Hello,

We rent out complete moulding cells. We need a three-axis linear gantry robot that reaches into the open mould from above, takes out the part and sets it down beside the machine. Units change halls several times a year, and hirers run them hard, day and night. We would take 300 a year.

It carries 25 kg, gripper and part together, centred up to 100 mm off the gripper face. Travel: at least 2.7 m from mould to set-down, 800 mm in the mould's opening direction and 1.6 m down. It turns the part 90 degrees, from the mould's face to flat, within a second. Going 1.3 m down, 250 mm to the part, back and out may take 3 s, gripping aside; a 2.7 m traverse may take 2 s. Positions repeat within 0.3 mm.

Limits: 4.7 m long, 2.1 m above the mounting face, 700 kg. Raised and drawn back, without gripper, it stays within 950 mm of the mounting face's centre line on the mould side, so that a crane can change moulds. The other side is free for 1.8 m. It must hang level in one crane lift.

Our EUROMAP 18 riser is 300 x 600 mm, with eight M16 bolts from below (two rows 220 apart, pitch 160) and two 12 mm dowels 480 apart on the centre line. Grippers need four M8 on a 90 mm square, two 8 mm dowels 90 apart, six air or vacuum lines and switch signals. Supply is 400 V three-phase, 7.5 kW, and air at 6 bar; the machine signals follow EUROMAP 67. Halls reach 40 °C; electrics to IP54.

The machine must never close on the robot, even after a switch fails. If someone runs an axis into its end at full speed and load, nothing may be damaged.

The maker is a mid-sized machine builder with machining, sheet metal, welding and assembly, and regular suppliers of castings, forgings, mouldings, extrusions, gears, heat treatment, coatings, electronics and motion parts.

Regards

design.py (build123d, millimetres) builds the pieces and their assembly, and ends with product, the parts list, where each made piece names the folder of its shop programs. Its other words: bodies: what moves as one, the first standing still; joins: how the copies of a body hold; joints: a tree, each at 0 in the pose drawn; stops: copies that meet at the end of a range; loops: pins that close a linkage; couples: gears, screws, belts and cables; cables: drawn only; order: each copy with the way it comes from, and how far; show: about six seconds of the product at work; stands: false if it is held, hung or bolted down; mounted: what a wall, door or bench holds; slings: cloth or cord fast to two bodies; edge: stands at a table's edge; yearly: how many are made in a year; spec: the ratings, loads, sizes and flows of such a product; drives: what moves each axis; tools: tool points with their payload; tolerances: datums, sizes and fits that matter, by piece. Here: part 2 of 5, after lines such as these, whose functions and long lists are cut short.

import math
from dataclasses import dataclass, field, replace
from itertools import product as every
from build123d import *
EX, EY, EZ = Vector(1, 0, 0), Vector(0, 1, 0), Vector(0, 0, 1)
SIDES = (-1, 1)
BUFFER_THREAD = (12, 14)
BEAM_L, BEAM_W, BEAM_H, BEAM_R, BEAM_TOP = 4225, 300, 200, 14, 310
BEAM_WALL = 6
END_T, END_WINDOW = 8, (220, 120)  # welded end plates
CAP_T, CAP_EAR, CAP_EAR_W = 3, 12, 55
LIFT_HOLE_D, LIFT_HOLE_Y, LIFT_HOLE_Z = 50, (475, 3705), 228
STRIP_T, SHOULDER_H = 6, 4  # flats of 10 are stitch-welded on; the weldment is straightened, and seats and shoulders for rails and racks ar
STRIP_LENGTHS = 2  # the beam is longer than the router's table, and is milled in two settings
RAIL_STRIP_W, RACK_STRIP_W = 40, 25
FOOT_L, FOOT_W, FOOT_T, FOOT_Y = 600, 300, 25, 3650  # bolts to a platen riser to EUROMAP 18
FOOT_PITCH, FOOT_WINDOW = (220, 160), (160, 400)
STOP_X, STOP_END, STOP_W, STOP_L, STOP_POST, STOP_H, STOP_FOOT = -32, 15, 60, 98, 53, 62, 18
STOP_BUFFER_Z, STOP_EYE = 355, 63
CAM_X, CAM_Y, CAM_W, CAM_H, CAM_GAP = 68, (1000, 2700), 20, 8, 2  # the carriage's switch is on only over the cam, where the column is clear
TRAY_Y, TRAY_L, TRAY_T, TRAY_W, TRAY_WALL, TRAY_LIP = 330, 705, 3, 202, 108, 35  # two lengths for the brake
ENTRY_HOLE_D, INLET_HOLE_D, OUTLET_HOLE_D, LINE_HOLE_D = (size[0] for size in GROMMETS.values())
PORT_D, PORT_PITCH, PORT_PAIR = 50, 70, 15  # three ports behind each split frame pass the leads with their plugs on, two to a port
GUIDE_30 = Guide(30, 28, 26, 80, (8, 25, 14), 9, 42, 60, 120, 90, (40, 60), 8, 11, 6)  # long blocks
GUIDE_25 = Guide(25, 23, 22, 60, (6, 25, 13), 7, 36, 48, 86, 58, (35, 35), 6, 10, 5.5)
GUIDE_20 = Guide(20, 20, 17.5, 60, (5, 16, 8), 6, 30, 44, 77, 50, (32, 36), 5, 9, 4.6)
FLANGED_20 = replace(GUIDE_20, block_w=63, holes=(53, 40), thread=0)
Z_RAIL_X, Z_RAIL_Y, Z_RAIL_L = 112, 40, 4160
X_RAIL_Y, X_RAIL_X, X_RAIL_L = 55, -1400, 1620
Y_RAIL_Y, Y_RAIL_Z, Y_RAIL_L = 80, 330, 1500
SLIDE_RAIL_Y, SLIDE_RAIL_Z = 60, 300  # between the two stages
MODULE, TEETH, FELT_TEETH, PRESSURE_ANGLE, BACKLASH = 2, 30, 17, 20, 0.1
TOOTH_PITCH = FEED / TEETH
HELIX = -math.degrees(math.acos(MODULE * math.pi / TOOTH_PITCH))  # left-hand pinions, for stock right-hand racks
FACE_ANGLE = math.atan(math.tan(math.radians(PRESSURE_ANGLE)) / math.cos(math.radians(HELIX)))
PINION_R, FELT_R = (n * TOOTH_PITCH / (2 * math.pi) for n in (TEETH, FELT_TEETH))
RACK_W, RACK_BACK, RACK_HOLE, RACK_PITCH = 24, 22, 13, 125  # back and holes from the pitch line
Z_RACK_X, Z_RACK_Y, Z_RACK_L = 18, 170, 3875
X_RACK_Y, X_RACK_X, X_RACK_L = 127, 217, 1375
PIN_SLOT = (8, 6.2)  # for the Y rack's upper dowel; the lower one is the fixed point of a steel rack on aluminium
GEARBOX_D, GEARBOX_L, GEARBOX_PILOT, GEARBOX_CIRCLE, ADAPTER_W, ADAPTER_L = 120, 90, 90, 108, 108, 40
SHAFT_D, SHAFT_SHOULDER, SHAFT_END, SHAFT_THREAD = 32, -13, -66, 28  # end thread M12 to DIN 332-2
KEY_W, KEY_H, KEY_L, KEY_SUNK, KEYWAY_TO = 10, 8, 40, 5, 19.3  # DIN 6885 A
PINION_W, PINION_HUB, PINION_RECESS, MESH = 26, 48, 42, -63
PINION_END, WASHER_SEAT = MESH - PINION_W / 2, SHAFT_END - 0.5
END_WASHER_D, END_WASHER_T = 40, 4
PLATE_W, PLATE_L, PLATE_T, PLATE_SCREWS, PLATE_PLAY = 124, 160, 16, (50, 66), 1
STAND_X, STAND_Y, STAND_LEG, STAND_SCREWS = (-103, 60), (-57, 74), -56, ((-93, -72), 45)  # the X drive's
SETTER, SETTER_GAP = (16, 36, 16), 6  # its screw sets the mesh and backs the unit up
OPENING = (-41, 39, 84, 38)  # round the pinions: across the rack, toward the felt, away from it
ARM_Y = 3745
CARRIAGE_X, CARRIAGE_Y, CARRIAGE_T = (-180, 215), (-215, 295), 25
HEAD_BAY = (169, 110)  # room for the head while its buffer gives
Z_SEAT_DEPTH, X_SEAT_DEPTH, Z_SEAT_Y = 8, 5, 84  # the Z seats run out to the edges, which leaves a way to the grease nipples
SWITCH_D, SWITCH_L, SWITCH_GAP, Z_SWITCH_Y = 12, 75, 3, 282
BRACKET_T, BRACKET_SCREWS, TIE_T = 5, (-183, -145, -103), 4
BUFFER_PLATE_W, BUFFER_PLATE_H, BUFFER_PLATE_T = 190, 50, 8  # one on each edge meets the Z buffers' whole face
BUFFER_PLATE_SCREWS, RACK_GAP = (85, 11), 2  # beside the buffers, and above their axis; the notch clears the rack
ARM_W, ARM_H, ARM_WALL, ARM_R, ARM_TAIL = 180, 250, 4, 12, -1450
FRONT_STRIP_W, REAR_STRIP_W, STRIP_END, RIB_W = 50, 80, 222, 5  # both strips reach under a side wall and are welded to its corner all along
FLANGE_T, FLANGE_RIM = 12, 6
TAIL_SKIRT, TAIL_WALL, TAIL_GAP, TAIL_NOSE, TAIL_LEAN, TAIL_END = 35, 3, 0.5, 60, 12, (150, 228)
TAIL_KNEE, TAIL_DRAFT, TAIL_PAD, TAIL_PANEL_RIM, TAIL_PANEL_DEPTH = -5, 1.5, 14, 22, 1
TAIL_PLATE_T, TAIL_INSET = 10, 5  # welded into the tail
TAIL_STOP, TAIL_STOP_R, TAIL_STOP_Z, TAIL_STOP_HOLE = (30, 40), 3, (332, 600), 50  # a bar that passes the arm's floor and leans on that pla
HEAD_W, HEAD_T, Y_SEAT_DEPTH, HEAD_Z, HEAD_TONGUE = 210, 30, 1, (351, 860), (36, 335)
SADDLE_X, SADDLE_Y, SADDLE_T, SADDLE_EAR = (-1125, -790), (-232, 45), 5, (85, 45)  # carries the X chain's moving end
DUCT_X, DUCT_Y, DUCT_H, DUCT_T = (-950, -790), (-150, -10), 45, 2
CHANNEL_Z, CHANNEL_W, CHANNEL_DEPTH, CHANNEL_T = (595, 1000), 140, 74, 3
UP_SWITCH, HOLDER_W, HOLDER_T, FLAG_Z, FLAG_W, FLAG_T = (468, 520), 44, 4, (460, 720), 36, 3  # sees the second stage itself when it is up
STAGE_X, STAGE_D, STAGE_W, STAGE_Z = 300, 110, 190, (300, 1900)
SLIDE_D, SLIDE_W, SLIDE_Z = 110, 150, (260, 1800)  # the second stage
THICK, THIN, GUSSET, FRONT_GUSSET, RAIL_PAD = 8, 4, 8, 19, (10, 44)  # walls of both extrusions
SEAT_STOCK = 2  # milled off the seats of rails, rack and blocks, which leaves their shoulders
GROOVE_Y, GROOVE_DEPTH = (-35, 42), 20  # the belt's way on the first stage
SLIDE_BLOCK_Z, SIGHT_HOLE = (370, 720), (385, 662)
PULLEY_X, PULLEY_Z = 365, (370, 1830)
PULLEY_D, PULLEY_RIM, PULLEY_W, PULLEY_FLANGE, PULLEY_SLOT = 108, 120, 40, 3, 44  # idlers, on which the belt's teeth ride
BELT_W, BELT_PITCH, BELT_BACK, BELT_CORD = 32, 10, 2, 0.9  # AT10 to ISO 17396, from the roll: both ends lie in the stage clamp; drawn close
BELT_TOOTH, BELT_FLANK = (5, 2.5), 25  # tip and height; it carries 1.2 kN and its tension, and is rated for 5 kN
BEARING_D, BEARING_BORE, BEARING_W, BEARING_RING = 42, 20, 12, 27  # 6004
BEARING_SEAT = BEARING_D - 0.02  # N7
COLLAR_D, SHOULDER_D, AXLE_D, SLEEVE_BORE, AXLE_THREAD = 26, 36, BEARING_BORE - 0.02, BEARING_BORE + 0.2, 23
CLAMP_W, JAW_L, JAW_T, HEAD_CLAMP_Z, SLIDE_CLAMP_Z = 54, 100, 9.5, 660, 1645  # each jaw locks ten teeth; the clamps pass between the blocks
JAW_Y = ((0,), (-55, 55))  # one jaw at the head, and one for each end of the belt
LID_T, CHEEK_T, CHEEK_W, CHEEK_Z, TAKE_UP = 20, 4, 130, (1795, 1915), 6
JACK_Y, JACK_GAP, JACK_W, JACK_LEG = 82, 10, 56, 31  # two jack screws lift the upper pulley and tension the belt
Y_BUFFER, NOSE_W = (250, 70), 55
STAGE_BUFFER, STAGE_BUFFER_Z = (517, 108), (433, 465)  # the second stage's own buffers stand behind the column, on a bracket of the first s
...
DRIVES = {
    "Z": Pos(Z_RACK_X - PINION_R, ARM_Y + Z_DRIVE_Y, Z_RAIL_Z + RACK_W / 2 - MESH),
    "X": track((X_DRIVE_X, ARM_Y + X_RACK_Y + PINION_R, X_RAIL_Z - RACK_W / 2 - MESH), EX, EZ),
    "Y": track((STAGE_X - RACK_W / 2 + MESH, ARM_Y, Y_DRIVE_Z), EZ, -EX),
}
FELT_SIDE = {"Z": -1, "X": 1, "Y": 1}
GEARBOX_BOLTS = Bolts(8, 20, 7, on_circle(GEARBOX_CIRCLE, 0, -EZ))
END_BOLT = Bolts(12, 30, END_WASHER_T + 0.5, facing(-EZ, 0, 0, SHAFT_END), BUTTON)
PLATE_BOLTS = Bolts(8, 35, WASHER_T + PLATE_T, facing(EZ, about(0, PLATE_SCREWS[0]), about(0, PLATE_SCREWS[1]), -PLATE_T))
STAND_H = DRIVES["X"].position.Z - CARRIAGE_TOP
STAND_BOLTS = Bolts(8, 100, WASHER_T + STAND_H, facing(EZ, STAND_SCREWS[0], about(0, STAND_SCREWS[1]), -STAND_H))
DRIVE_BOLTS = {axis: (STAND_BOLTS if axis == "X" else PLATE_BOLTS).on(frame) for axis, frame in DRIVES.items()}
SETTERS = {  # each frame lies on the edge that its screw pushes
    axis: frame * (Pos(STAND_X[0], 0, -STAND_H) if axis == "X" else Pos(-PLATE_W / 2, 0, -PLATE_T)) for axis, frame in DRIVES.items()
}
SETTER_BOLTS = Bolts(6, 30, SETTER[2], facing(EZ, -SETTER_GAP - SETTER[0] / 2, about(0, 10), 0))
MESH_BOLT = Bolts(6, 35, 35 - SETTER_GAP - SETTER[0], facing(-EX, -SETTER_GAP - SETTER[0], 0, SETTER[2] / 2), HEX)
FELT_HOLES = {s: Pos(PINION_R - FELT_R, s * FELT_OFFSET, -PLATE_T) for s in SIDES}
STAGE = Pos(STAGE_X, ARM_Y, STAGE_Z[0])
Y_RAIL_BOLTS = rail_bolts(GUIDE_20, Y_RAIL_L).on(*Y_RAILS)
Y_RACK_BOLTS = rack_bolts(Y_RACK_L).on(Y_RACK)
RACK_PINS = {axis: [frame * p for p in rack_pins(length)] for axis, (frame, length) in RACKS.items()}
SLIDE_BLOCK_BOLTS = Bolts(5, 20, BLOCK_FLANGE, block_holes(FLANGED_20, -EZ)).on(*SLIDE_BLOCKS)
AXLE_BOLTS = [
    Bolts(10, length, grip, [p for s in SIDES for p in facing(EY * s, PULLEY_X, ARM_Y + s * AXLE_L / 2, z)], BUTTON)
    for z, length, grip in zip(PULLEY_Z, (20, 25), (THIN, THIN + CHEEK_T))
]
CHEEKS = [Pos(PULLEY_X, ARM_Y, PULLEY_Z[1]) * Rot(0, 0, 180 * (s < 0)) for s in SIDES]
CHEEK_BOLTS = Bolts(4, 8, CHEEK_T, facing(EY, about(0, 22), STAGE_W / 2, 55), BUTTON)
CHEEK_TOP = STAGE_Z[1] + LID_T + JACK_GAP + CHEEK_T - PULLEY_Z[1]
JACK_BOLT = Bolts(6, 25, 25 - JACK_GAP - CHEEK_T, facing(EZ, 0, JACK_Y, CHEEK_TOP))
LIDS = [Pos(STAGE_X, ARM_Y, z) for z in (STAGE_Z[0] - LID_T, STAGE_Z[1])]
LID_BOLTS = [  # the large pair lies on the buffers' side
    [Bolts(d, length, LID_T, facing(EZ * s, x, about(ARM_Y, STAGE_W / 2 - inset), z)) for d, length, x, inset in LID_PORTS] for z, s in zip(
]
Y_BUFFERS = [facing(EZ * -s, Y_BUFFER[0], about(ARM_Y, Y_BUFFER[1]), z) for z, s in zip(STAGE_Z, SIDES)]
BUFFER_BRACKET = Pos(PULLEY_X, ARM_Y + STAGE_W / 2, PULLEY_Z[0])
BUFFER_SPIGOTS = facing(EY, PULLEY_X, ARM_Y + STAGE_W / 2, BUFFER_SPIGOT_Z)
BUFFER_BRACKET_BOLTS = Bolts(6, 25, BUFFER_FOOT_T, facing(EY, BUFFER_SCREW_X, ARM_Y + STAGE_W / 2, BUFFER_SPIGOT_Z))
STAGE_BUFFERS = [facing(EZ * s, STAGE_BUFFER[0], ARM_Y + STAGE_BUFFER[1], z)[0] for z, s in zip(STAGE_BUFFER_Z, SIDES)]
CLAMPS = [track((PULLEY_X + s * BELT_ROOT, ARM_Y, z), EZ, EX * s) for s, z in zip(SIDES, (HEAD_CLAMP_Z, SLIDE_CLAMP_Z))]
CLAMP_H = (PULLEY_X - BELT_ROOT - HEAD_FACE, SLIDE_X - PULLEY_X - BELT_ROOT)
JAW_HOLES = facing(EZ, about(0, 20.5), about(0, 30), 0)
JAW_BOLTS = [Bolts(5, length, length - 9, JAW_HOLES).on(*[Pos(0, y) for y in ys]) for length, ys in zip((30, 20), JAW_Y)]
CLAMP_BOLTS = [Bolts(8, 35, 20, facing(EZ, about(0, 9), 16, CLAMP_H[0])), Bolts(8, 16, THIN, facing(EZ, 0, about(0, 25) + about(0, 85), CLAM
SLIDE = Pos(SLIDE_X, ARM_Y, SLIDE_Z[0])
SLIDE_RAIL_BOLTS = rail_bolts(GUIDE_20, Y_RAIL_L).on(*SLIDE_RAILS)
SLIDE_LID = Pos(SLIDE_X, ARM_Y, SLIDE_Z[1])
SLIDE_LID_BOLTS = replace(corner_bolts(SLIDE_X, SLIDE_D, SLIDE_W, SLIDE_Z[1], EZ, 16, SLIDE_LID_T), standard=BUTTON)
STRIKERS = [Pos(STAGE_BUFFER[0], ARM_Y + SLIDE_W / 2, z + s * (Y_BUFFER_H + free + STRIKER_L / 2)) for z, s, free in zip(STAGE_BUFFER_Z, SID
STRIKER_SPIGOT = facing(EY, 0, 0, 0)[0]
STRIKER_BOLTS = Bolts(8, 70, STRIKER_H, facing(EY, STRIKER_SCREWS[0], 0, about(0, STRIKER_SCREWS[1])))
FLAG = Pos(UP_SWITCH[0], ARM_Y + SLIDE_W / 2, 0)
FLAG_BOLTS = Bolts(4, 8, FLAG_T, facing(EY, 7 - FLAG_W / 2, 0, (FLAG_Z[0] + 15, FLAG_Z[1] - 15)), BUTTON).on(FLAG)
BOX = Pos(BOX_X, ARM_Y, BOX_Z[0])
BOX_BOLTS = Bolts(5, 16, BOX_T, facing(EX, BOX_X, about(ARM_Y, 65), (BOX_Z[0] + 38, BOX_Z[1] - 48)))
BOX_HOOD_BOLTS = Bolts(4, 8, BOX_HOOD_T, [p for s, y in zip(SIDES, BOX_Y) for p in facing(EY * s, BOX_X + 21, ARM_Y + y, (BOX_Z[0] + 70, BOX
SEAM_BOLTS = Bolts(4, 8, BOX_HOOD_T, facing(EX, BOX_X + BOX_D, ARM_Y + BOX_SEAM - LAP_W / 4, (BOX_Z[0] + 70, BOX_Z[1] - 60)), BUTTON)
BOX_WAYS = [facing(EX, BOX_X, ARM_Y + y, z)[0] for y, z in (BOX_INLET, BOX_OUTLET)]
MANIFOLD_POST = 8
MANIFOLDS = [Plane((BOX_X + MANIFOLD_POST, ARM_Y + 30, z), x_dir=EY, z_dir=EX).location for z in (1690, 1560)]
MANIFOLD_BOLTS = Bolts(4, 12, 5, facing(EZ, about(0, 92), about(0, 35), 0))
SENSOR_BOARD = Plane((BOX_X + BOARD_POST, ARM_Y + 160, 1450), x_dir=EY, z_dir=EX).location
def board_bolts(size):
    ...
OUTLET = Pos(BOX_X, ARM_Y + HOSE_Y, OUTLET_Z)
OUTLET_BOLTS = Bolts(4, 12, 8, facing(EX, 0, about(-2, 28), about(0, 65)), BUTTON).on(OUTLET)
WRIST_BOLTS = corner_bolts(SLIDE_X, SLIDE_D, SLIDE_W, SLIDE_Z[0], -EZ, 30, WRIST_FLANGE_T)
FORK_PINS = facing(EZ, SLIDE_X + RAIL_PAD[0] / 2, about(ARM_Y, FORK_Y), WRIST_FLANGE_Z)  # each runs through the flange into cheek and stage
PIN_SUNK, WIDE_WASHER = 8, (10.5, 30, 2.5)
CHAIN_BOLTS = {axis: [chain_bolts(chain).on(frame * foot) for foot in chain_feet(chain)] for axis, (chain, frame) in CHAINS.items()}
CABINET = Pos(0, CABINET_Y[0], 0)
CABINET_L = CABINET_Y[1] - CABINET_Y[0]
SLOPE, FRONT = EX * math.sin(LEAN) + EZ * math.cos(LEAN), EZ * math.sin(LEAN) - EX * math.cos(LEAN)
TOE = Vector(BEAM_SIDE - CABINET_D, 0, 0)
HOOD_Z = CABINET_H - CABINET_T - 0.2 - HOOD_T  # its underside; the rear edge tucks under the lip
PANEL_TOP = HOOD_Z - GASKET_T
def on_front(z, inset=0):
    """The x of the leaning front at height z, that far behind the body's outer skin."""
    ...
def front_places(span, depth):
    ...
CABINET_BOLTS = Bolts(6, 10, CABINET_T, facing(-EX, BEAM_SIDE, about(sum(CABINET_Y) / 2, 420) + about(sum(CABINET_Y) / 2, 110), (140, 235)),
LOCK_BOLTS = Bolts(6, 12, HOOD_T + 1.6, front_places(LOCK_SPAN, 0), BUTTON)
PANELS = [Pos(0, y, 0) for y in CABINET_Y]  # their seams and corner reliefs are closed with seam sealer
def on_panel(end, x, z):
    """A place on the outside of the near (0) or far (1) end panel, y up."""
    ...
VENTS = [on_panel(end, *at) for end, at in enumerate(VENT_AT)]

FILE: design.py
VENT_BOLTS = [Bolts(4, 10, CABINET_T, facing(-EZ, *[about(0, (width - VENT_RIM) / 2)] * 2, 0), BUTTON) for width in VENT_W]
ISOLATOR = on_panel(0, *ISOLATOR_AT)
ISOLATOR_BOLTS = Bolts(4, 10, ISOLATOR_T, facing(EZ, about(0, 26), about(0, 26), 0), BUTTON)
PLUGS = [on_panel(0, PLUG_X, z) for z in PLUG_Z]
PLUG_BOLTS = Bolts(4, 8, 4, facing(EZ, about(0, PLUG_HOLES[0] / 2), about(0, PLUG_HOLES[1] / 2), 0))
AIR_UNIT, PENDANT_SOCKET = on_panel(1, *AIR_AT), on_panel(1, *PENDANT_AT)
FITTING_BOLTS = Bolts(4, 10, CABINET_T, facing(-EZ, about(0, 22), 0, 0), BUTTON)
RESISTOR = on_panel(1, *RESISTOR_AT)
RESISTOR_BOLTS = Bolts(5, 10, CABINET_T, facing(-EZ, *(about(0, v / 2 - 15) for v in RESISTOR_SIZE[:2]), 0), BUTTON)
DECK = Pos(0, DECK_Y[0], DECK_Z)
DECK_BOLTS = Bolts(5, 12, DECK_T, facing(EZ, (DECK_X[0] + 12, DECK_X[1] - 12), (DECK_Y[0] + 12, sum(DECK_Y) / 2, DECK_Y[1] - 12), DECK_Z), BUTTON)
DIN_L = sum(width for width, _ in DIN_UNITS.values())
DIN_RAIL = Pos(DIN_X, DIN_Y, DECK_TOP)
DIN_AT = {name: DIN_RAIL * Pos(0, sum(w for w, _ in list(DIN_UNITS.values())[:k]) + width / 2, 0) for k, (name, (width, _)) in enumerate(DIN_UNITS.items())}
DIN_BOLTS = Bolts(4, 6, 1, facing(EZ, 0, (40, DIN_L / 2, DIN_L - 40), 0), BUTTON)
DIN_CLAMP_BOLTS = Bolts(4, 25, 20, facing(EZ, 0, (-DIN_CLAMP / 2, DIN_L + DIN_CLAMP / 2), 0))
POWER_UNITS = {f"{axis} servo drive": Pos(POWER_X, y, DECK_TOP) for axis, y in SERVO_Y.items()}
POWER_UNITS["Mains filter"] = Pos(POWER_X, FILTER_Y, DECK_TOP)
POWER_BOLTS = Bolts(5, 8, 3, facing(EZ, about(0, POWER_L / 2 + 9), 0, 0))
INTERFACE = Pos(*INTERFACE_AT, DECK_Z + BOARD_POST)
LUG_RING, STUD_L = 1, 12  # earth points, each with a screw or stud of its own, on bare metal
EARTH_BOLTS = Bolts(5, 8, LUG_RING, facing(EZ, (-560, -510, -330), 2212, DECK_TOP))
BEAM_EARTH = Bolts(5, 10, LUG_RING + CABINET_T, [Plane((BEAM_SIDE, 2200, 135), x_dir=-EZ, z_dir=-EX).location])
HOOD_EARTH = Plane((-600, 2160, HOOD_Z), x_dir=EX, z_dir=-EZ).location
EARTH_LUGS = [*EARTH_BOLTS.at, BEAM_EARTH.at[0] * Pos(0, 0, CABINET_T), HOOD_EARTH]
DECK_NUTS = (DIN_BOLTS.on(DIN_RAIL), DIN_CLAMP_BOLTS.on(DIN_RAIL), POWER_BOLTS.on(*POWER_UNITS.values()), EARTH_BOLTS)
PANEL_NUTS = (ISOLATOR_BOLTS.on(ISOLATOR), PLUG_BOLTS.on(*PLUGS))


# ================================================================ made pieces: beam
ACROSS_Y = Plane((0, 0, 0), x_dir=EX, z_dir=-EY)  # sketches in x and z; the normal points to -y
ACROSS_X = Plane.YZ


def hollow_section(w, h, wall, r):
    with BuildSketch() as section:
        RectangleRounded(w, h, r)
        RectangleRounded(w - 2 * wall, h - 2 * wall, r - wall, mode=Mode.SUBTRACT)
    return section.sketch


def make_beam():
    with BuildPart() as beam:
        prism(Pos(0, -BEAM_H / 2) * hollow_section(BEAM_W, BEAM_H, BEAM_WALL, BEAM_R), ACROSS_Y, -BEAM_L + END_T, -END_T)
        hole(LIFT_HOLE_D, -BEAM_W, BEAM_W, facing(EX, 0, LIFT_HOLE_Y, LIFT_HOLE_Z - BEAM_TOP))
        for bolts in (Z_RAIL_BOLTS, Z_RACK_BOLTS, STOP_BOLTS.on(*STOPS)):
            bolts.tap(BEAM, BEAM_WALL, start=STRIP_T)
        ANCHOR_BOLT.on(*STOPS).clear(BEAM, start=STRIP_T)
        for bolts in (CAM_BOLTS, TRAY_BOLTS.on(*TRAYS), ENTRY_BOLTS.on(ENTRIES[0]), INNER_ENTRY_BOLTS, CABINET_BOLTS, BEAM_EARTH):
            bolts.tap(BEAM, BEAM_WALL)
        hole(PORT_D, -2 * BEAM_WALL, 0, within(BEAM, [entry * port for entry in ENTRIES for port in PORTS]))
    return beam.part


def make_end_plate():
    with BuildPart() as plate:
        prism(rounded(about(0, BEAM_W / 2), about(0, BEAM_H / 2), BEAM_R), ACROSS_Y, -END_T, 0)
        prism(rounded(*(about(0, v / 2) for v in END_WINDOW), 20), ACROSS_Y, -END_T, 0, Mode.SUBTRACT)
        CAP_BOLTS.tap(through=END_T)
    return plate.part


def make_end_cap():
    w, h = BEAM_W / 2 - 2, BEAM_H / 2
    ear = w - CAP_EAR_W
    with BuildPart() as cap:
        top = [(w, h + CAP_EAR, 20), (ear, h + CAP_EAR, 10), (ear - 20, h, 10)]
        prism(outline((-w, 2 - h, BEAM_R), (w, 2 - h, BEAM_R), *top, *[(-u, v, r) for u, v, r in top[::-1]]), ACROSS_Y, 0, CAP_T)
        CAP_BOLTS.clear()
    return cap.part


def make_foot():
    with BuildPart() as foot:
        prism(rounded(about(0, FOOT_W / 2), about(0, FOOT_L / 2), 10), Plane.XY, -FOOT_T, 0)
        prism(rounded(*(about(0, v / 2) for v in FOOT_WINDOW), 25), Plane.XY, -FOOT_T, 0, Mode.SUBTRACT)
        hole(16, -FOOT_T, 0, facing(EZ, about(0, FOOT_PITCH[0] / 2), [FOOT_PITCH[1] * (k - 1.5) for k in range(4)], 0))  # M16
        seat(12, 0, -FOOT_T, facing(EZ, 0, about(0, 1.5 * FOOT_PITCH[1]), 0))  # dowels
    return foot.part


def make_rail_strip():
    length = Z_RAIL_L // STRIP_LENGTHS
    with BuildPart() as strip:
        slab(about(0, RAIL_STRIP_W / 2), (0, length), (-STRIP_T, SHOULDER_H))
        slab((-RAIL_STRIP_W / 2, GUIDE_30.rail_w / 2), (0, length), (0, SHOULDER_H), Mode.SUBTRACT)
        rail_bolts(GUIDE_30, length).tap(through=STRIP_T)
    return strip.part


def rack_strip(length):
    edge, floor = 3.5, -RACK_W / 2
    with BuildPart() as strip:
        slab((edge, edge + RACK_STRIP_W), (0, length), (floor - STRIP_T, floor + SHOULDER_H))
        slab((edge, RACK_BACK), (0, length), (floor, floor + SHOULDER_H), Mode.SUBTRACT)
        rack_bolts(length).tap(through=STRIP_T)
        hole(PIN_D, -STRIP_T, 0, rack_pins(length))
    return strip.part


def make_rack_strip():
    return rack_strip(RACK_STRIP_L[0])


def make_root_rack_strip():
    return rack_strip(RACK_STRIP_L[1])


def make_mould_cam():
    with BuildPart() as cam:
        slab(about(CAM_X, CAM_W / 2), CAM_Y, (0, CAM_H))
        CAM_BOLTS.clear(BEAM, CAM_H)
    return cam.part


def make_stop_pad():
    with BuildPart() as pad:
        slab(about(0, STOP_W / 2), (0, STOP_L), (-STRIP_T, 0))
        slab(about(0, STOP_W / 2), (END_T - STOP_END, 0), (-STRIP_T, SHOULDER_H))  # takes the blow off the screws
        STOP_BOLTS.tap(through=STRIP_T)
        ANCHOR_BOLT.clear(thick=STRIP_T)
    return pad.part


def make_stop_block():
    post = STOP_L - STOP_POST
    with BuildPart() as block:
        side = outline((0, 0), (STOP_L, 0), (STOP_L, STOP_H, 4), (post, STOP_H, 4), (post, STOP_FOOT, 11), (0, STOP_FOOT, 4))
        prism(side, ACROSS_X, -STOP_W / 2, STOP_W / 2)
        STOP_BOLTS.clear()
        ANCHOR_BOLT.tap()
        EYE_BOLT.tap()
        Z_BUFFER.tap()
    return block.part


def make_chain_tray():
    bottom = -TRAY_T
    with BuildPart() as tray:
        prism(bent([(-TRAY_W, bottom + TRAY_LIP), (-TRAY_W, bottom), (0, bottom), (0, bottom + TRAY_WALL)], TRAY_T), ACROSS_Y, -TRAY_L, 0)
        TRAY_BOLTS.clear()
        CHAIN_BOLTS["Z"][0].clinch(TRAYS[1], TRAY_T)
    return tray.part


# ================================================================ made pieces: cabinet
def make_cabinet_body():
    lip, knee = TOE + SLOPE * FRONT_LIP, Vector(BEAM_SIDE - REAR_LIP, CABINET_H)
    flare = knee + Vector(-FLARE, 0).rotate(Axis.Z, -FLARE_ANGLE)
    with BuildPart() as body:
        section = bent([(lip.X, lip.Z), (TOE.X, 0), (BEAM_SIDE, 0), (BEAM_SIDE, CABINET_H), knee, flare], CABINET_T)
        prism(section, ACROSS_Y, -CABINET_L, 0)
        CABINET_BOLTS.clear(CABINET)
        for bolts in (INNER_ENTRY_BOLTS, BEAM_EARTH):
            bolts.clear(CABINET, CABINET_T)
        hole(PORT_D, -CABINET_T, 0, within(CABINET, [ENTRIES[1] * port for port in PORTS]))
        hole(STANDOFF_D[5], -DECK_Z, 0, within(CABINET, DECK_BOLTS.at))
        LOCK_BOLTS.clinch(CABINET, CABINET_T)
        hole(BLIND_HOLE, -CABINET_T, 0, within(CABINET, front_places(HANDLE_L, 0)))  # room for the handle's screws
    return body.part


def end_panel(end):
    """The flanged end panel, with the cut-out and screw holes for its vent."""
    t, inward = CABINET_T, EY * -SIDES[end]
    low, high, back = 3 * t, PANEL_TOP - 2 * t, BEAM_SIDE - 3 * t
    corners = [Vector(on_front(low, 3 * t), 0, low), Vector(back, 0, low), Vector(back, 0, high), Vector(on_front(high, 3 * t), 0, high)]
    extrude(Face(Wire.make_polygon(corners)), t, dir=inward)
    for a, b, out in zip(corners, corners[1:] + corners[:1], (-EZ, EX, EZ, FRONT)):
        relief = (b - a).normalized() * 3 * t
        flange(a + relief, b - relief, out, inward, t, PANEL_RETURN - 2 * t)
    cut_out(end, VENTS[end], *[VENT_W[end] - 2 * VENT_RIM] * 2)
    VENT_BOLTS[end].on(VENTS[end]).clear(PANELS[end])


def cut_out(end, place, w, h):
    prism(rounded(about(0, w / 2), about(0, h / 2), 2), Plane(PANELS[end].inverse() * place), -CABINET_T, 0, Mode.SUBTRACT)


def make_switch_panel():
    with BuildPart() as panel:
        end_panel(0)
        hole(ISOLATOR_HOLE, -CABINET_T, 0, within(PANELS[0], [ISOLATOR]))
        for plug in PLUGS:
            cut_out(0, plug, *PLUG_CUT)
        for bolts in PANEL_NUTS:
            bolts.clinch(PANELS[0], CABINET_T)
    return panel.part


def make_fan_panel():
    with BuildPart() as panel:
        end_panel(1)
        hole(24, -CABINET_T, 0, within(PANELS[1], [AIR_UNIT, PENDANT_SOCKET, RESISTOR]))
        for bolts in (FITTING_BOLTS.on(AIR_UNIT, PENDANT_SOCKET), RESISTOR_BOLTS.on(RESISTOR)):
            bolts.clear(PANELS[1])
    return panel.part


def make_cabinet_hood():
    with BuildPart() as hood:
        prism(bent([(on_front(4), 4), (on_front(HOOD_Z), HOOD_Z), (BEAM_SIDE - 8, HOOD_Z)], HOOD_T), ACROSS_Y, -CABINET_L, 0)
        hole(CLEARANCE[6], 0, HOOD_T, within(CABINET, LOCK_BOLTS.at + front_places(HANDLE_L, 0)))
        hole(5, -HOOD_T, 0, within(CABINET, [HOOD_EARTH]))
    return hood.part


def make_seal_strip():
    with BuildPart() as strip:
        slab((FOAM_W - SEAL_STRIP_W, FOAM_W), about(0, CABINET_L / 2 - PANEL_RETURN - 0.5), (-CABINET_T, 0))
    return strip.part


def make_mounting_plate():
    with BuildPart() as plate:
        prism(rounded(DECK_X, (0, DECK_Y[1] - DECK_Y[0]), 5), Plane.XY, 0, DECK_T)
        DECK_BOLTS.clear(DECK)
        for bolts in DECK_NUTS:
            bolts.clinch(DECK, DECK_T)
        hole(STANDOFF_D[3], -BOARD_POST, 0, within(DECK, board_bolts(INTERFACE_SIZE).on(INTERFACE).at))
    return plate.part


def make_board(size):
    with BuildPart() as board:
        prism(rounded(*(about(0, v / 2) for v in size), 2), Plane.XY, 0, BOARD_T)
        hole(3.2, 0, BOARD_T, board_bolts(size).at)
    return board.part


def make_interface_board():
    return make_board(INTERFACE_SIZE)


def make_sensor_board():
    return make_board(SENSOR_BOARD_SIZE)


# ================================================================ made pieces: carriage and drive units
def pinion_opening(axis, frame, thick):
    """Cuts the way for a drive unit's two pinions."""
    ys = sorted((FELT_SIDE[axis] * OPENING[2], -FELT_SIDE[axis] * OPENING[3]))
    prism(rounded(OPENING[:2], ys, 12), Plane(frame.inverse() * DRIVES[axis]), -PLATE_T - thick, -PLATE_T, Mode.SUBTRACT)

def make_carriage():
    (x0, x1), (y0, y1) = CARRIAGE_X, CARRIAGE_Y
    with BuildPart() as plate:
        prism(rounded(CARRIAGE_X, CARRIAGE_Y, 5), Plane.XY, 0, CARRIAGE_T)
        for s in SIDES:  # seats whose shoulders locate the blocks
            for ys in ((y0 - 20, -Z_SEAT_Y), (Z_SEAT_Y, y1 + 20)):
                prism(rounded(about(s * Z_RAIL_X, GUIDE_30.block_w / 2 + 0.1), ys, 9), Plane.XY, 0, Z_SEAT_DEPTH, Mode.SUBTRACT)
            slab((x0, x1), about(s * X_RAIL_Y, GUIDE_25.block_w / 2 + 0.1), (CARRIAGE_T - X_SEAT_DEPTH, CARRIAGE_T), Mode.SUBTRACT)
        prism(rounded((-90, 105), about(0, 20), 12), Plane.XY, 0, CARRIAGE_T, Mode.SUBTRACT)
        prism(rounded((HEAD_BAY[0], x1 + 20), about(0, HEAD_BAY[1]), 9), Plane.XY, 0, CARRIAGE_T, Mode.SUBTRACT)
        pinion_opening("Z", CARRIAGE, CARRIAGE_T)
        Z_BLOCK_BOLTS.clear(CARRIAGE, CARRIAGE_T - Z_SEAT_DEPTH)
        X_BLOCK_BOLTS.clear(CARRIAGE, CARRIAGE_T - X_SEAT_DEPTH)
        for bolts in (DRIVE_BOLTS["Z"], DRIVE_BOLTS["X"], BRACKET_BOLTS, TIE_BOLTS.on(TIE), OILER_BOLTS.on(OILER), SETTER_BOLTS.on(SETTERS["Z"], SETTERS["X"])):
            bolts.tap(CARRIAGE, CARRIAGE_T)
        for bolts in (X_BUFFERS, *BUFFER_PLATE_BOLTS):
            bolts.tap(CARRIAGE)
        hole(SWITCH_D + 0.5, 0, SWITCH_L, within(CARRIAGE, [Z_SWITCH]))
    return plate.part


def make_buffer_plate():
    faces = about(0, BUFFER_PLATE_T / 2)
    across = (Z_RACK_X - MODULE - RACK_GAP, Z_RACK_X + RACK_BACK + RACK_GAP)
    top = Z_RAIL_Z + RACK_W + RACK_GAP - STOP_BUFFER_Z
    with BuildPart() as plate:
        prism(rounded(about(0, BUFFER_PLATE_W / 2), about(0, BUFFER_PLATE_H / 2), 4), ACROSS_Y, *faces)
        prism(rounded(across, (-BUFFER_PLATE_H, top), RACK_GAP), ACROSS_Y, *faces, Mode.SUBTRACT)
        BUFFER_PLATE_BOLTS[0].clear(BUFFER_PLATES[0])
    return plate.part


def make_gearbox_plate():
    with BuildPart() as plate:
        prism(rounded(about(0, PLATE_W / 2), about(0, PLATE_L / 2), 8), Plane.XY, -PLATE_T, 0)
        seat(GEARBOX_PILOT, -PLATE_T, 0)
        GEARBOX_BOLTS.clear(thick=PLATE_T)
        PLATE_BOLTS.clear(play=PLATE_PLAY)  # to set the mesh
        hole(8, 0, PLATE_T, list(FELT_HOLES.values()))  # M8
    return plate.part


def make_drive_stand():
    with BuildPart() as stand:
        prism(rounded(STAND_X, STAND_Y, 8), Plane.XY, -STAND_H, 0)
        slab((STAND_LEG, STAND_X[1]), STAND_Y, (-STAND_H, -PLATE_T), Mode.SUBTRACT)
        seat(GEARBOX_PILOT, -PLATE_T, 0)
        GEARBOX_BOLTS.clear(thick=PLATE_T)
        STAND_BOLTS.clear(play=PLATE_PLAY)  # to set the mesh
        hole(8, 0, PLATE_T, [FELT_HOLES[FELT_SIDE["X"]]])  # M8
    return stand.part


def make_mesh_setter():
    length, width, height = SETTER
    with BuildPart() as block:
        slab((-SETTER_GAP - length, -SETTER_GAP), about(0, width / 2), (0, height))
        SETTER_BOLTS.clear()
        MESH_BOLT.tap(through=length)
    return block.part


def helical_teeth(teeth, width, backlash):
    """A helical involute wheel about z; at z = 0, its middle, a tooth points along x."""
    r = teeth * TOOTH_PITCH / (2 * math.pi)
    base, twist = r * math.cos(FACE_ANGLE), width * math.tan(math.radians(HELIX)) / r
    involute = lambda angle: math.tan(angle) - angle
    half = lambda at: (TOOTH_PITCH - 2 * backlash) / (4 * r) + involute(FACE_ANGLE) - involute(math.acos(min(1, base / at)))
    polar = lambda at, angle: (at * math.cos(angle), at * math.sin(angle))
    root, tip = r - 1.25 * MODULE, r + MODULE
    radii = [root + (tip - root) * k / 5 for k in range(6)]
    with BuildSketch() as section:
        with BuildLine():
            for k in range(teeth):
                middle, step = 2 * math.pi * k / teeth - twist / 2, 2 * math.pi / teeth
                Spline(*[polar(at, middle - half(at)) for at in radii])
                Line(polar(tip, middle - half(tip)), polar(tip, middle + half(tip)))
                Spline(*[polar(at, middle + half(at)) for at in radii[::-1]])
                Line(polar(root, middle + half(root)), polar(root, middle + step - half(root)))
        make_face()
    return Solid.extrude_linear_with_rotation(Pos(0, 0, -width / 2) * section.face(), (0, 0, 0), (0, 0, width), math.degrees(twist))


def make_pinion():
    with BuildPart() as pinion:
        with Locations((0, 0, MESH)):
            add(helical_teeth(TEETH, PINION_W, BACKLASH))
        hub = PINION_HUB / 2
        turned((0, MESH), (hub, MESH), (hub, SHAFT_SHOULDER - 1), (hub - 1, SHAFT_SHOULDER), (0, SHAFT_SHOULDER))
        seat(SHAFT_D, PINION_END, SHAFT_SHOULDER)
        hole(PINION_RECESS, PINION_END, WASHER_SEAT)
        slab((0, KEYWAY_TO), about(0, KEY_W / 2), (WASHER_SEAT, SHAFT_SHOULDER), Mode.SUBTRACT)
    return pinion.part


def make_end_washer():
    with BuildPart() as washer:
        rod(END_WASHER_D, WASHER_SEAT - END_WASHER_T, WASHER_SEAT)
        hole(CLEARANCE[END_BOLT.d], WASHER_SEAT - END_WASHER_T, WASHER_SEAT)
    return washer.part


def make_chain_bracket():
    """Holds the Z chain's moving end and, a step lower, the X chain's fixed end."""
    edge, low = Z_CHAIN_X - Z_CHAIN.width / 2 - 3, -BRACKET_DROP
    ya, yb = about(X_CHAIN_Y, X_CHAIN.width / 2 + 8)
    with BuildPart() as bracket:
        prism(bent([(-490, low), (edge - 42, low), (edge - 8, 0), (0, 0)], BRACKET_T), ACROSS_Y, 0, 400)
        plan = outline((-490, ya, 8), (edge, ya), (edge, -385, 8), (-168, -385, 8), (-168, -196, 8), (-100, -196, 5), (-100, -88, 5),
                       (-205, -88, 8), (-225, -180, 8), (-295, -180, 8), (-305, yb, 8), (-490, yb, 8))
        prism(plan, Plane.XY, low, BRACKET_T, Mode.INTERSECT)
        BRACKET_BOLTS.clear(BRACKET)
        for bolts in (CHAIN_BOLTS["Z"][1], CHAIN_BOLTS["X"][0]):
            bolts.tap(BRACKET, BRACKET_T)
    return bracket.part


def make_tie_bracket():
    with BuildPart() as bracket:
        prism(bent([(-55, 55), (-55, 0), (55, 0), (55, 55)], TIE_T), ACROSS_Y, -20, 20)
        TIE_BOLTS.clear()
        hole(12, -60, 60, facing(EX, 0, 0, 36))
    return bracket.part


# ================================================================ made pieces: arm and head
def make_arm():
    with BuildPart() as arm:
        prism(Pos(0, ARM_H / 2) * hollow_section(ARM_W, ARM_H, ARM_WALL, ARM_R), ACROSS_X, ARM_TAIL, ARM_END)
        hole(TAIL_STOP_HOLE, 0, ARM_WALL, facing(EZ, TAIL_STOP_AT.position.X + TAIL_STOP[0] / 2, 0, 0))
        X_RAIL_BOLTS.tap(ARM, ARM_WALL, start=STRIP_T)
        for bolts in (TAIL_BOLTS, SADDLE_BOLTS):
            bolts.tap(ARM, ARM_WALL)
        hole(INLET_HOLE_D, -ARM_WALL, 0, within(ARM, ARM_INLET))
        hole(OUTLET_HOLE_D, -ARM_WALL, 0, within(ARM, ARM_OUTLETS))
    return arm.part


def make_front_strip():
    run, outer, inner = (X_RAIL_X, STRIP_END), -ARM_W / 2, FRONT_STRIP_W - ARM_W / 2
    with BuildPart() as strip:
        slab(run, (outer, inner), (-STRIP_T, 0))
        slab(run, (GUIDE_25.rail_w / 2 - X_RAIL_Y, inner), (-STRIP_T - SHOULDER_H, 0))
        X_RAIL_BOLTS.tap(ARM, STRIP_T)
    return strip.part


def make_rear_strip():
    edge = X_RACK_Y - 5
    with BuildPart() as strip:
        slab((X_RAIL_X, STRIP_END), (edge - REAR_STRIP_W, edge), (-STRIP_T, 0))
        for y in (X_RAIL_Y + GUIDE_25.rail_w / 2, X_RACK_Y - RACK_BACK - RIB_W):
            slab((X_RAIL_X, STRIP_END), (y, y + RIB_W), (-STRIP_T - SHOULDER_H, 0))
        for bolts in (X_RAIL_BOLTS, X_RACK_BOLTS):
            bolts.tap(ARM, STRIP_T)
        hole(PIN_D, -STRIP_T, 0, within(ARM, RACK_PINS["X"]))
    return strip.part


def make_arm_flange():
    with BuildPart() as plate:
        prism(rounded(about(0, ARM_W / 2 + FLANGE_RIM), about(0, ARM_H / 2 + FLANGE_RIM), ARM_R), ACROSS_X, -FLANGE_T, 0)
        prism(rounded(about(0, 48), about(0, 80), 15), ACROSS_X, -FLANGE_T, 0, Mode.SUBTRACT)
        HEAD_BOLTS.tap(FLANGE, FLANGE_T)
        seat(8, -FLANGE_T, 0, within(FLANGE, HEAD_PINS))
    return plate.part


def tail_body(wall):
    """The tail cap's outside, or with wall its room: a skirt over the arm and a tapered, leaning nose."""
    w, h, r = (v + TAIL_GAP + TAIL_WALL - wall for v in (ARM_W / 2, ARM_H / 2, ARM_R))
    flare = (TAIL_SKIRT - TAIL_KNEE) * math.tan(math.radians(TAIL_DRAFT))
    rim, knee = (rounded(about(0, w + more), about(0, h + more), r + more) for more in (flare, 0))
    nose = Plane((wall - TAIL_NOSE, 0, 0), x_dir=EY, z_dir=EX * math.cos(math.radians(TAIL_LEAN)) + EZ * math.sin(math.radians(TAIL_LEAN)))
    with BuildPart() as body:
        loft([ACROSS_X.offset(TAIL_SKIRT) * rim, ACROSS_X.offset(TAIL_KNEE) * knee, nose * rounded(*(about(0, v / 2 - wall) for v in TAIL_END), 25 - wall)], ruled=True)
        panel = rounded(*(about(0, v / 2 - TAIL_PANEL_RIM + wall) for v in TAIL_END), 12 + wall)  # sunk into the nose
        prism(panel, nose, 0, TAIL_PANEL_DEPTH, Mode.SUBTRACT)
    return body.part


def tail_room():
    """The inside of the tail cap, with pads under its screws and a notch for the stop."""
    with BuildPart() as notch:
        half = TAIL_STOP[1] / 2 + 2
        corners = mirrored([(TAIL_INSET + TAIL_PLATE_T - 2, -half), (TAIL_SKIRT, -half - 2)])
        prism(outline(*corners), Plane.XY, -ARM_H, -ARM_H / 2 + TAIL_WALL)
        add(tail_body(0), mode=Mode.INTERSECT)
    with BuildPart() as room:
        add(tail_body(TAIL_WALL))
        for _, y, z in (p.position for p in within(TAIL, TAIL_BOLTS.at)):
            lean = math.copysign(0.01, y)  # draft
            pad = outline((-TAIL_NOSE, y - TAIL_NOSE * lean), (TAIL_SKIRT, y + TAIL_SKIRT * lean), (TAIL_SKIRT, 2 * y), (-TAIL_NOSE, 2 * y))
            prism(pad, Plane.XY, *about(z, TAIL_PAD / 2), Mode.SUBTRACT)
        add(notch.part)
    return room.part


def make_tail_cap():
    with BuildPart() as cap:
        add(tail_body(0))
        add(tail_room(), mode=Mode.SUBTRACT)
        hole(CLEARANCE[TAIL_BOLTS.d], 0, 2 * TAIL_WALL, within(TAIL, TAIL_BOLTS.at))
    return cap.part


def make_tail_plate():
    with BuildPart() as plate:
        prism(rounded(about(0, ARM_W / 2 - ARM_WALL), about(0, ARM_H / 2 - ARM_WALL), ARM_R - ARM_WALL), ACROSS_X.offset(TAIL_INSET), 0, TAIL_PLATE_T)
        for s in SIDES:
            prism(rounded(about(s * 56, 18), (-70, 100), 12), ACROSS_X.offset(TAIL_INSET), 0, TAIL_PLATE_T, Mode.SUBTRACT)
        TAIL_STOP_BOLTS.clear(TAIL)
    return plate.part


def make_tail_stop():
    thickness, width = TAIL_STOP
    with BuildPart() as stop:
        prism(rounded((0, thickness), about(0, width / 2), TAIL_STOP_R), Plane.XY, *TAIL_STOP_Z)
        TAIL_STOP_BOLTS.tap(TAIL_STOP_AT, thickness)
    return stop.part


def make_chain_saddle():
    (x0, x1), (y0, y1) = SADDLE_X, SADDLE_Y
    with BuildPart() as saddle:
        prism(outline((x0, y0, 8), (DUCT_X[0] - 50, y0, 20), (DUCT_X[0], DUCT_Y[0] - 20, 20), (x1, DUCT_Y[0] - 20, 3), (x1, y1, 8), (x0, y1, 8)), Plane.XY, 0, SADDLE_T)
        flange((x0 + 10, y0, 0), (x0 + 10 + SADDLE_EAR[0], y0, 0), -EY, EZ, SADDLE_T, SADDLE_EAR[1])
        hole(16, 0, 2 * SADDLE_T, facing(-EY, x0 + 35, y0, 38))
        SADDLE_BOLTS.clear(SADDLE)
        CHAIN_BOLTS["X"][1].tap(SADDLE, SADDLE_T)
        hole(INLET_HOLE_D, 0, SADDLE_T, within(SADDLE, ARM_INLET))
    return saddle.part


def make_cable_duct():
    y0, y1 = DUCT_Y
    with BuildPart() as duct:
        section = bent([(y0 - 18, 0), (y0, 0), (y0, DUCT_H - DUCT_T), (y1, DUCT_H - DUCT_T), (y1, 0), (y1 + 18, 0)], DUCT_T)
        prism(section, ACROSS_X, DUCT_X[0], DUCT_X[1] - 3)
    return duct.part


def make_type_plate():
    with BuildPart() as plate:
        prism(rounded(about(0, 50), about(0, 20), 3), Plane.XY, 0, 1)
    return plate.part


def make_head_plate():
    (tongue, tip), (low, high) = HEAD_TONGUE, HEAD_Z
    half = [(tongue, tip, 5), (tongue, low, 9), (HEAD_W / 2, low, 8), (HEAD_W / 2, high, 8)]
    with BuildPart() as head:
        prism(outline(*half, *[(-u, v, r) for u, v, r in half[::-1]]), ACROSS_X, 0, HEAD_T)
        prism(rounded(about(0, 48), about(FLANGE.position.Z, 80), 15), ACROSS_X, 0, HEAD_T, Mode.SUBTRACT)
        pinion_opening("Y", HEAD, HEAD_T)
        for s in SIDES:  # seats whose shoulders locate the blocks
            slab((HEAD_T - Y_SEAT_DEPTH, HEAD_T), (s * (Y_RAIL_Y - GUIDE_20.block_w / 2 - 0.1), s * HEAD_W), HEAD_Z, Mode.SUBTRACT)
        Y_BLOCK_BOLTS.clear(HEAD, HEAD_T - Y_SEAT_DEPTH)
        for bolts in (HEAD_BOLTS, CLAMP_BOLTS[0].on(CLAMPS[0])):
            bolts.clear(HEAD, HEAD_T)
        for bolts in (DRIVE_BOLTS["Y"], SETTER_BOLTS.on(SETTERS["Y"])):
            bolts.tap(HEAD, HEAD_T)
        for bolts in (CHANNEL_BOLTS, HOLDER_BOLTS):
            bolts.tap(HEAD)
        seat(8, HEAD_T, 0, within(HEAD, HEAD_PINS))
    return head.part


def make_chain_channel():
    with BuildPart() as channel:
        section = bent([(0, CHANNEL_W), (-CHANNEL_DEPTH, CHANNEL_W), (-CHANNEL_DEPTH, 0), (0, 0)], CHANNEL_T)
        prism(section, Plane.XY, 0, CHANNEL_Z[1] - CHANNEL_Z[0])
        CHANNEL_BOLTS.clear(CHANNEL)
        CHAIN_BOLTS["Y"][0].clinch(CHANNEL, CHANNEL_T)
        hole(14, CHANNEL_W - CHANNEL_T, CHANNEL_W, within(CHANNEL, CHANNEL_BOLTS.at))  # a driver's way
    return channel.part


def make_switch_holder():
    with BuildPart() as holder:
        prism(rounded((0, UP_SWITCH[0] - HEAD_X + 18), about(0, HOLDER_W / 2), 5), ACROSS_Y, -HOLDER_T, 0)
        HOLDER_BOLTS.clear(HOLDER)
        hole(SWITCH_D + 0.5, 0, SWITCH_L, within(HOLDER, [Y_SWITCH]))
    return holder.part


def make_switch_flag():
    with BuildPart() as flag:
        prism(rounded(about(0, FLAG_W / 2), FLAG_Z, 3), ACROSS_Y, -FLAG_T, 0)
        FLAG_BOLTS.clear(FLAG)
    return flag.part


# ================================================================ made pieces: telescope
def stage_profile():
    """The first stage's outline as extruded and as milled, and its void, as (x, y, corner radius)."""
    (g0, g1), w, d, s = GROOVE_Y, STAGE_W / 2, STAGE_D, SEAT_STOCK
    side, rail, rack = w - THIN, Y_RAIL_Y - GUIDE_20.rail_w / 2, -PINION_R - RACK_BACK
    inner, outer = about(SLIDE_RAIL_Y, FLANGED_20.block_w / 2 + 0.1)
    groove = [(-s, g1, 1), (GROOVE_DEPTH, g1, 2), (GROOVE_DEPTH, g0, 2)]
    extruded = mirrored([(-s, -w, 2), (d + s, -w, 1), (d + s, -inner, 1), (d, 1 - inner)]) + groove + [(-s, g0, 1)]
    milled = mirrored([(-s, -rail), (0, -rail), (0, -w), (d + s, -w, 1), (d + s, -outer), (d, -outer)]) + groove + [(0, g0), (0, rack), (-s, rack)]
    void = mirrored([(THICK, FRONT_GUSSET - side, 2), (THICK + FRONT_GUSSET, -side, 2), (d - THICK - GUSSET, -side, 2), (d - THICK, GUSSET - side, 2)])
    floor = GROOVE_DEPTH + THIN
    return extruded, milled, void + [(THICK, g1 + THIN, 1), (floor, g1 + THIN, 3), (floor, g0 - THIN, 3), (THICK, g0 - THIN, 1)]


def slide_profile():
    """The second stage's outline as extruded and as milled, and its void."""
    w, d, s, (thick, pad) = SLIDE_W / 2, SLIDE_D, SEAT_STOCK, RAIL_PAD
    side, rail, rib = w - THIN, SLIDE_RAIL_Y - GUIDE_20.rail_w / 2, [(0, 1 - pad), (-s, -pad, 1)]
    extruded = mirrored(rib + [(-s, -w, 2), (d, -w, 4)])
    milled = mirrored(rib + [(-s, -rail), (0, -rail), (0, -w), (d, -w, 4)])
    void = mirrored([(THIN, THIN - pad, 2), (thick, -pad, 2), (thick, 5 - side, 2), (thick + 5, -side, 2), (d - THIN - 12, -side, 2), (d - THIN, 12 - side, 2)])
    return extruded, milled, void


def make_first_stage():
    length, (_, outside, void) = STAGE_Z[1] - STAGE_Z[0], stage_profile()
    low, high = (z - STAGE_Z[0] for z in PULLEY_Z)
    fixed, sliding = within(STAGE, RACK_PINS["Y"])
    with BuildPart() as stage:
        prism(outline(*outside), Plane.XY, 0, length)
        prism(outline(*void), Plane.XY, 0, length, Mode.SUBTRACT)
        for zs in ((-20, low + 58), (high - 58, length + 20)):
            prism(rounded(about(0, PULLEY_SLOT / 2), zs, 9), ACROSS_X, 0, STAGE_D, Mode.SUBTRACT)
        for bolts in (Y_RAIL_BOLTS, Y_RACK_BOLTS, SLIDE_BLOCK_BOLTS, BUFFER_BRACKET_BOLTS):
            bolts.tap(STAGE, THICK + FRONT_GUSSET)
        hole(SPIGOT_D, -THIN, 0, within(STAGE, BUFFER_SPIGOTS))
        hole(PIN_D, -THICK, 0, [fixed])
        with BuildSketch(Plane(sliding)):
            SlotOverall(*PIN_SLOT, rotation=90)
        extrude(amount=-THICK, mode=Mode.SUBTRACT)
        hole(12, -THIN, 0, within(STAGE, facing(-EY, SIGHT_HOLE[0], ARM_Y - STAGE_W / 2, SIGHT_HOLE[1])))
        CHEEK_BOLTS.on(*CHEEKS).tap(STAGE, THIN)
        for axle, lid, play in zip(AXLE_BOLTS, LID_BOLTS, (0, TAKE_UP - 1)):
            axle.clear(STAGE, THIN, play=play)
            for bolts in lid:
                bolts.tap(STAGE)
    return stage.part


def make_stage_lid():
    w, nose = STAGE_W / 2, Y_BUFFER[0] - STAGE_X - 22
    with BuildPart() as lid:
        prism(outline(*mirrored([(0, NOSE_W - w, 11), (nose, NOSE_W - w, 10), (nose, -w, 10), (STAGE_D + SEAT_STOCK, -w, 3)])), Plane.XY, 0, LID_T)
        prism(rounded((40, 92), about(0, 50), 12), Plane.XY, 0, LID_T, Mode.SUBTRACT)
        for bolts in LID_BOLTS[1]:
            bolts.clear(LIDS[1])
        hole(BUFFER_THREAD[0], -LID_T, 0, within(LIDS[1], Y_BUFFERS[1]))  # M12
    return lid.part


def make_buffer_bracket():
    (front, back), (step, neck, tip) = ([x - PULLEY_X for x in xs] for xs in (BUFFER_FOOT_X, BUFFER_LUG_X))
    foot, low, top = (z - PULLEY_Z[0] for z in (BUFFER_FOOT_Z, *STAGE_BUFFER_Z))
    outer = 2 * STAGE_BUFFER[1] - STAGE_W + SPIGOT_H  # the lug is centred on the buffers
    with BuildPart() as bracket:
        prism(outline((front, foot, 8), (back, foot, 8), (neck, low, 12), (tip, low, 3), (tip, top, 3), (front, top, 8)), ACROSS_Y, -outer, SPIGOT_H)
        for ys in ((-SPIGOT_H, 0), (BUFFER_FOOT_T, outer)):
            slab((front, step), ys, (foot, top), Mode.SUBTRACT)
        spigots(within(BUFFER_BRACKET, BUFFER_SPIGOTS))
        BUFFER_BRACKET_BOLTS.clear(BUFFER_BRACKET)
        hole(AXLE_WAY, 0, BUFFER_FOOT_T, facing(EY, 0, 0, 0))  # round the lower axle's screw
        hole(BUFFER_THREAD[0], low - top, 0, within(BUFFER_BRACKET, STAGE_BUFFERS[1:]))  # M12, for both buffers
    return bracket.part


def make_striker():
    with BuildPart() as striker:
        prism(rounded(STRIKER_X, about(0, STRIKER_L / 2), 2), ACROSS_Y, -STRIKER_H, 0)
        spigots([STRIKER_SPIGOT])
        STRIKER_BOLTS.clear()
    return striker.part


def make_pulley_cheek():
    t, face, (low, high), knee = CHEEK_T, STAGE_W / 2 + CHEEK_T, (z - PULLEY_Z[1] for z in CHEEK_Z), CHEEK_TOP - 2 * CHEEK_T
    with BuildPart() as cheek:
        half = [(CHEEK_W / 2, low, 8), (CHEEK_W / 2, high, 8), (JACK_W / 2, high, 4), (JACK_W / 2, knee)]
        prism(outline(*half, *[(-u, v, *r) for u, v, *r in half[::-1]]), ACROSS_Y, -face, t - face)
        flange((-JACK_W / 2, face, knee), (JACK_W / 2, face, knee), EZ, -EY, t, JACK_LEG)
        hole(CLEARANCE[10], 0, face, facing(EY, 0, 0, 0))
        with BuildSketch(ACROSS_Y):
            with Locations(*[(p.position.X, p.position.Z) for p in CHEEK_BOLTS.at]):
                SlotCenterToCenter(TAKE_UP, CLEARANCE[CHEEK_BOLTS.d], rotation=90)
        extrude(amount=-face, mode=Mode.SUBTRACT)
        JACK_BOLT.tap(through=t)
    return cheek.part


def make_pulley():
    end, track_end = PULLEY_W / 2, PULLEY_W / 2 - PULLEY_FLANGE
    with BuildPart() as pulley:
        turned(*mirrored([(SHOULDER_D / 2, -end), (PULLEY_RIM / 2, -end), (PULLEY_RIM / 2, -track_end), (PULLEY_D / 2, -track_end)]))
        for s in SIDES:
            seat(BEARING_SEAT, s * (end - BEARING_W), s * end)
    return pulley.part

def axle(length, collar):
    """A bearing axle along z with a collar between two heights, tapped M10 at both ends."""
    r, big, lead, (z0, z1) = AXLE_D / 2, COLLAR_D / 2, LEAD_IN, length
    low = [(big - lead, z0), (big, z0 + lead)] if collar[0] == z0 else [(r - lead, z0), (r, z0 + lead), (r, collar[0]), (big, collar[0])]
    turned((0, z0), *low, (big, collar[1]), (r, collar[1]), (r, z1 - lead), (r - lead, z1), (0, z1))
    ends = facing(-EZ, 0, 0, z0) + facing(EZ, 0, 0, z1)
    hole(10, 0, -AXLE_THREAD, ends)  # M10
    hole(10 - PITCH[10], 0, -AXLE_THREAD - 2 * PITCH[10], ends)


def make_pulley_axle():
    ends = about(0, AXLE_L / 2)
    with BuildPart() as part:
        axle((ends[0], ends[1] - 0.2), (ends[0], -PULLEY_W / 2))
    return part.part


def make_sleeve(length):
    with BuildPart() as sleeve:
        rod(COLLAR_D, 0, length)
        seat(SLEEVE_BORE, 0, length)
    return sleeve.part


def make_axle_sleeve():
    return make_sleeve((AXLE_L - PULLEY_W) / 2)


def make_bearing_spacer():
    return make_sleeve(PULLEY_W - 2 * BEARING_W)


def make_belt_clamp(which):
    height, half = CLAMP_H[which], JAW_Y[which][-1] + JAW_L / 2
    with BuildPart() as clamp:
        prism(rounded(about(0, CLAMP_W / 2), about(0, half), 3), Plane.XY, 0, height)
        slab(about(0, BELT_W / 2 + 0.5), about(0, half), (0, BELT_BACK), Mode.SUBTRACT)
        JAW_BOLTS[which].clear(thick=height)
        CLAMP_BOLTS[which].tap(through=height if which else None)
    return clamp.part


def make_head_clamp():
    return make_belt_clamp(0)


def make_stage_clamp():
    return make_belt_clamp(1)


def belt_tooth(play=0):
    """An AT10 tooth as (along the belt, depth from its root)."""
    tip, height = BELT_TOOTH[0] / 2 + play, BELT_TOOTH[1] + play
    root = tip + height * math.tan(math.radians(BELT_FLANK))
    return [(-root, 0), (-tip, height), (tip, height), (root, 0)]


def jaw_profile():
    """The section of the toothed bar that the jaws are sawn from."""
    half = JAW_L // 2
    gaps = [(y + u, -depth) for y in range(BELT_PITCH // 2 - half, half, BELT_PITCH) for u, depth in belt_tooth(0.05)]
    return [(half, 0), (half, -JAW_T), (-half, -JAW_T), (-half, 0), *gaps]


def make_clamp_jaw():
    with BuildPart() as jaw:
        prism(outline(*jaw_profile()), ACROSS_X, -CLAMP_W / 2, CLAMP_W / 2)
        hole(JAW_BOLTS[0].d, -JAW_T, 0, JAW_HOLES)  # M5
    return jaw.part


def make_second_stage():
    length, (_, outside, void) = SLIDE_Z[1] - SLIDE_Z[0], slide_profile()
    clamp = CLAMP_BOLTS[1].on(CLAMPS[1])
    with BuildPart() as stage:
        prism(outline(*outside), Plane.XY, 0, length)
        prism(outline(*void), Plane.XY, 0, length, Mode.SUBTRACT)
        for bolts in (SLIDE_RAIL_BOLTS, BOX_BOLTS, OUTLET_BOLTS, FLAG_BOLTS, STRIKER_BOLTS.on(*STRIKERS)):
            bolts.tap(SLIDE, THICK + GUSSET)
        hole(SPIGOT_D, -THIN, 0, within(SLIDE, [striker * STRIKER_SPIGOT for striker in STRIKERS]))
        for bolts in (SLIDE_LID_BOLTS, WRIST_BOLTS):
            bolts.tap(SLIDE)
        seat(PIN_D, WRIST_FLANGE_T + PIN_SUNK + 2, WRIST_FLANGE_T, within(SLIDE, FORK_PINS))
        clamp.clear(SLIDE)
        hole(15, SLIDE_D - THIN, SLIDE_D, within(SLIDE, clamp.at))  # a driver's way to the belt clamp
        hole(LINE_HOLE_D, -THIN, 0, within(SLIDE, [BOX_WAYS[1], *facing(EX, *OUTLET.position)]))
        hole(16, -SLIDE_W, SLIDE_W, within(SLIDE, facing(EY, SLIDE_HOLE[0], ARM_Y, SLIDE_HOLE[1])))  # for the transport lock
    return stage.part


def make_second_stage_lid():
    with BuildPart() as lid:
        prism(rounded((0, SLIDE_D), about(0, SLIDE_W / 2), 4), Plane.XY, 0, SLIDE_LID_T)
        SLIDE_LID_BOLTS.clear(SLIDE_LID)
    return lid.part


def make_valve_box_tray():
    t, (y0, y1), height = BOX_T, BOX_Y, BOX_Z[1] - BOX_Z[0]
    ya, yb, za, zb = y0 + 2 * t, y1 - 2 * t, 2 * t, height - 2 * t
    width, wing = yb - ya - 2 * t, 3 * t - 0.5
    with BuildPart() as tray:
        slab((0, t), (ya, yb), (za, zb))
        for y, s in ((ya, -1), (yb, 1)):
            flange((0, y, za + 2 * t), (0, y, zb - t), EY * s, EX, t, BOX_RETURN - 2 * t)
        for z, s, angle in ((za, -1, 90 + BOX_SLANT), (zb, 1, 90)):  # floor and roof follow the hood's plan
            start, end, cut = BOX_RETURN, BOX_D - 2 * t - 0.5, BOX_CHAMFER + 1
            half = [(0, 0), (0, start), (-wing, start), (-wing, end - cut), (cut - wing, end)]
            flange((0, ya + t, z), (0, yb - t, z), EZ * s, EX, t, 0, angle, half + [(width - u, v) for u, v in half[::-1]])
        BOX_BOLTS.clear(BOX)
        BOX_HOOD_BOLTS.clinch(BOX, t)
        hole(LINE_HOLE_D, 0, t, within(BOX, BOX_WAYS))
        CHAIN_BOLTS["Y"][1].clinch(BOX, t)
        hole(STANDOFF_D[4], -MANIFOLD_POST, 0, within(BOX, MANIFOLD_BOLTS.on(*MANIFOLDS).at))
        hole(STANDOFF_D[3], -BOARD_POST, 0, within(BOX, board_bolts(SENSOR_BOARD_SIZE).on(SENSOR_BOARD).at))
    return tray.part


def box_cover(side):
    """One of the two covers that meet at the seam."""
    (y0, y1), height, rise = BOX_Y, BOX_Z[1] - BOX_Z[0], math.tan(math.radians(BOX_SLANT))
    edge = y1 if side > 0 else y0
    with BuildPart() as cover:
        plan = [(1, edge), (BOX_D - BOX_CHAMFER, edge), (BOX_D, edge - side * BOX_CHAMFER), (BOX_D, BOX_SEAM + side)]
        prism(bent(plan[::side], BOX_HOOD_T), Plane.XY, -2, height)
        prism(outline((0, -2), (BOX_D + 10, -2), (BOX_D + 10, BOX_D * rise - 2), (BOX_D, BOX_D * rise - 2)), ACROSS_Y, -y1 - 10, 10 - y0, Mode.SUBTRACT)
        for bolts in (BOX_HOOD_BOLTS, SEAM_BOLTS):
            bolts.clear(BOX)
    return cover.part


def make_valve_box_hood():
    return box_cover(-1)


def make_valve_box_cover():
    return box_cover(1)


def make_lap_strip():
    with BuildPart() as strip:
        prism(rounded(about(BOX_SEAM, LAP_W / 2), (40, BOX_Z[1] - BOX_Z[0] - 10), 3), ACROSS_X, BOX_D - LAP_T, BOX_D)
        SEAM_BOLTS.clinch(BOX, LAP_T)
    return strip.part
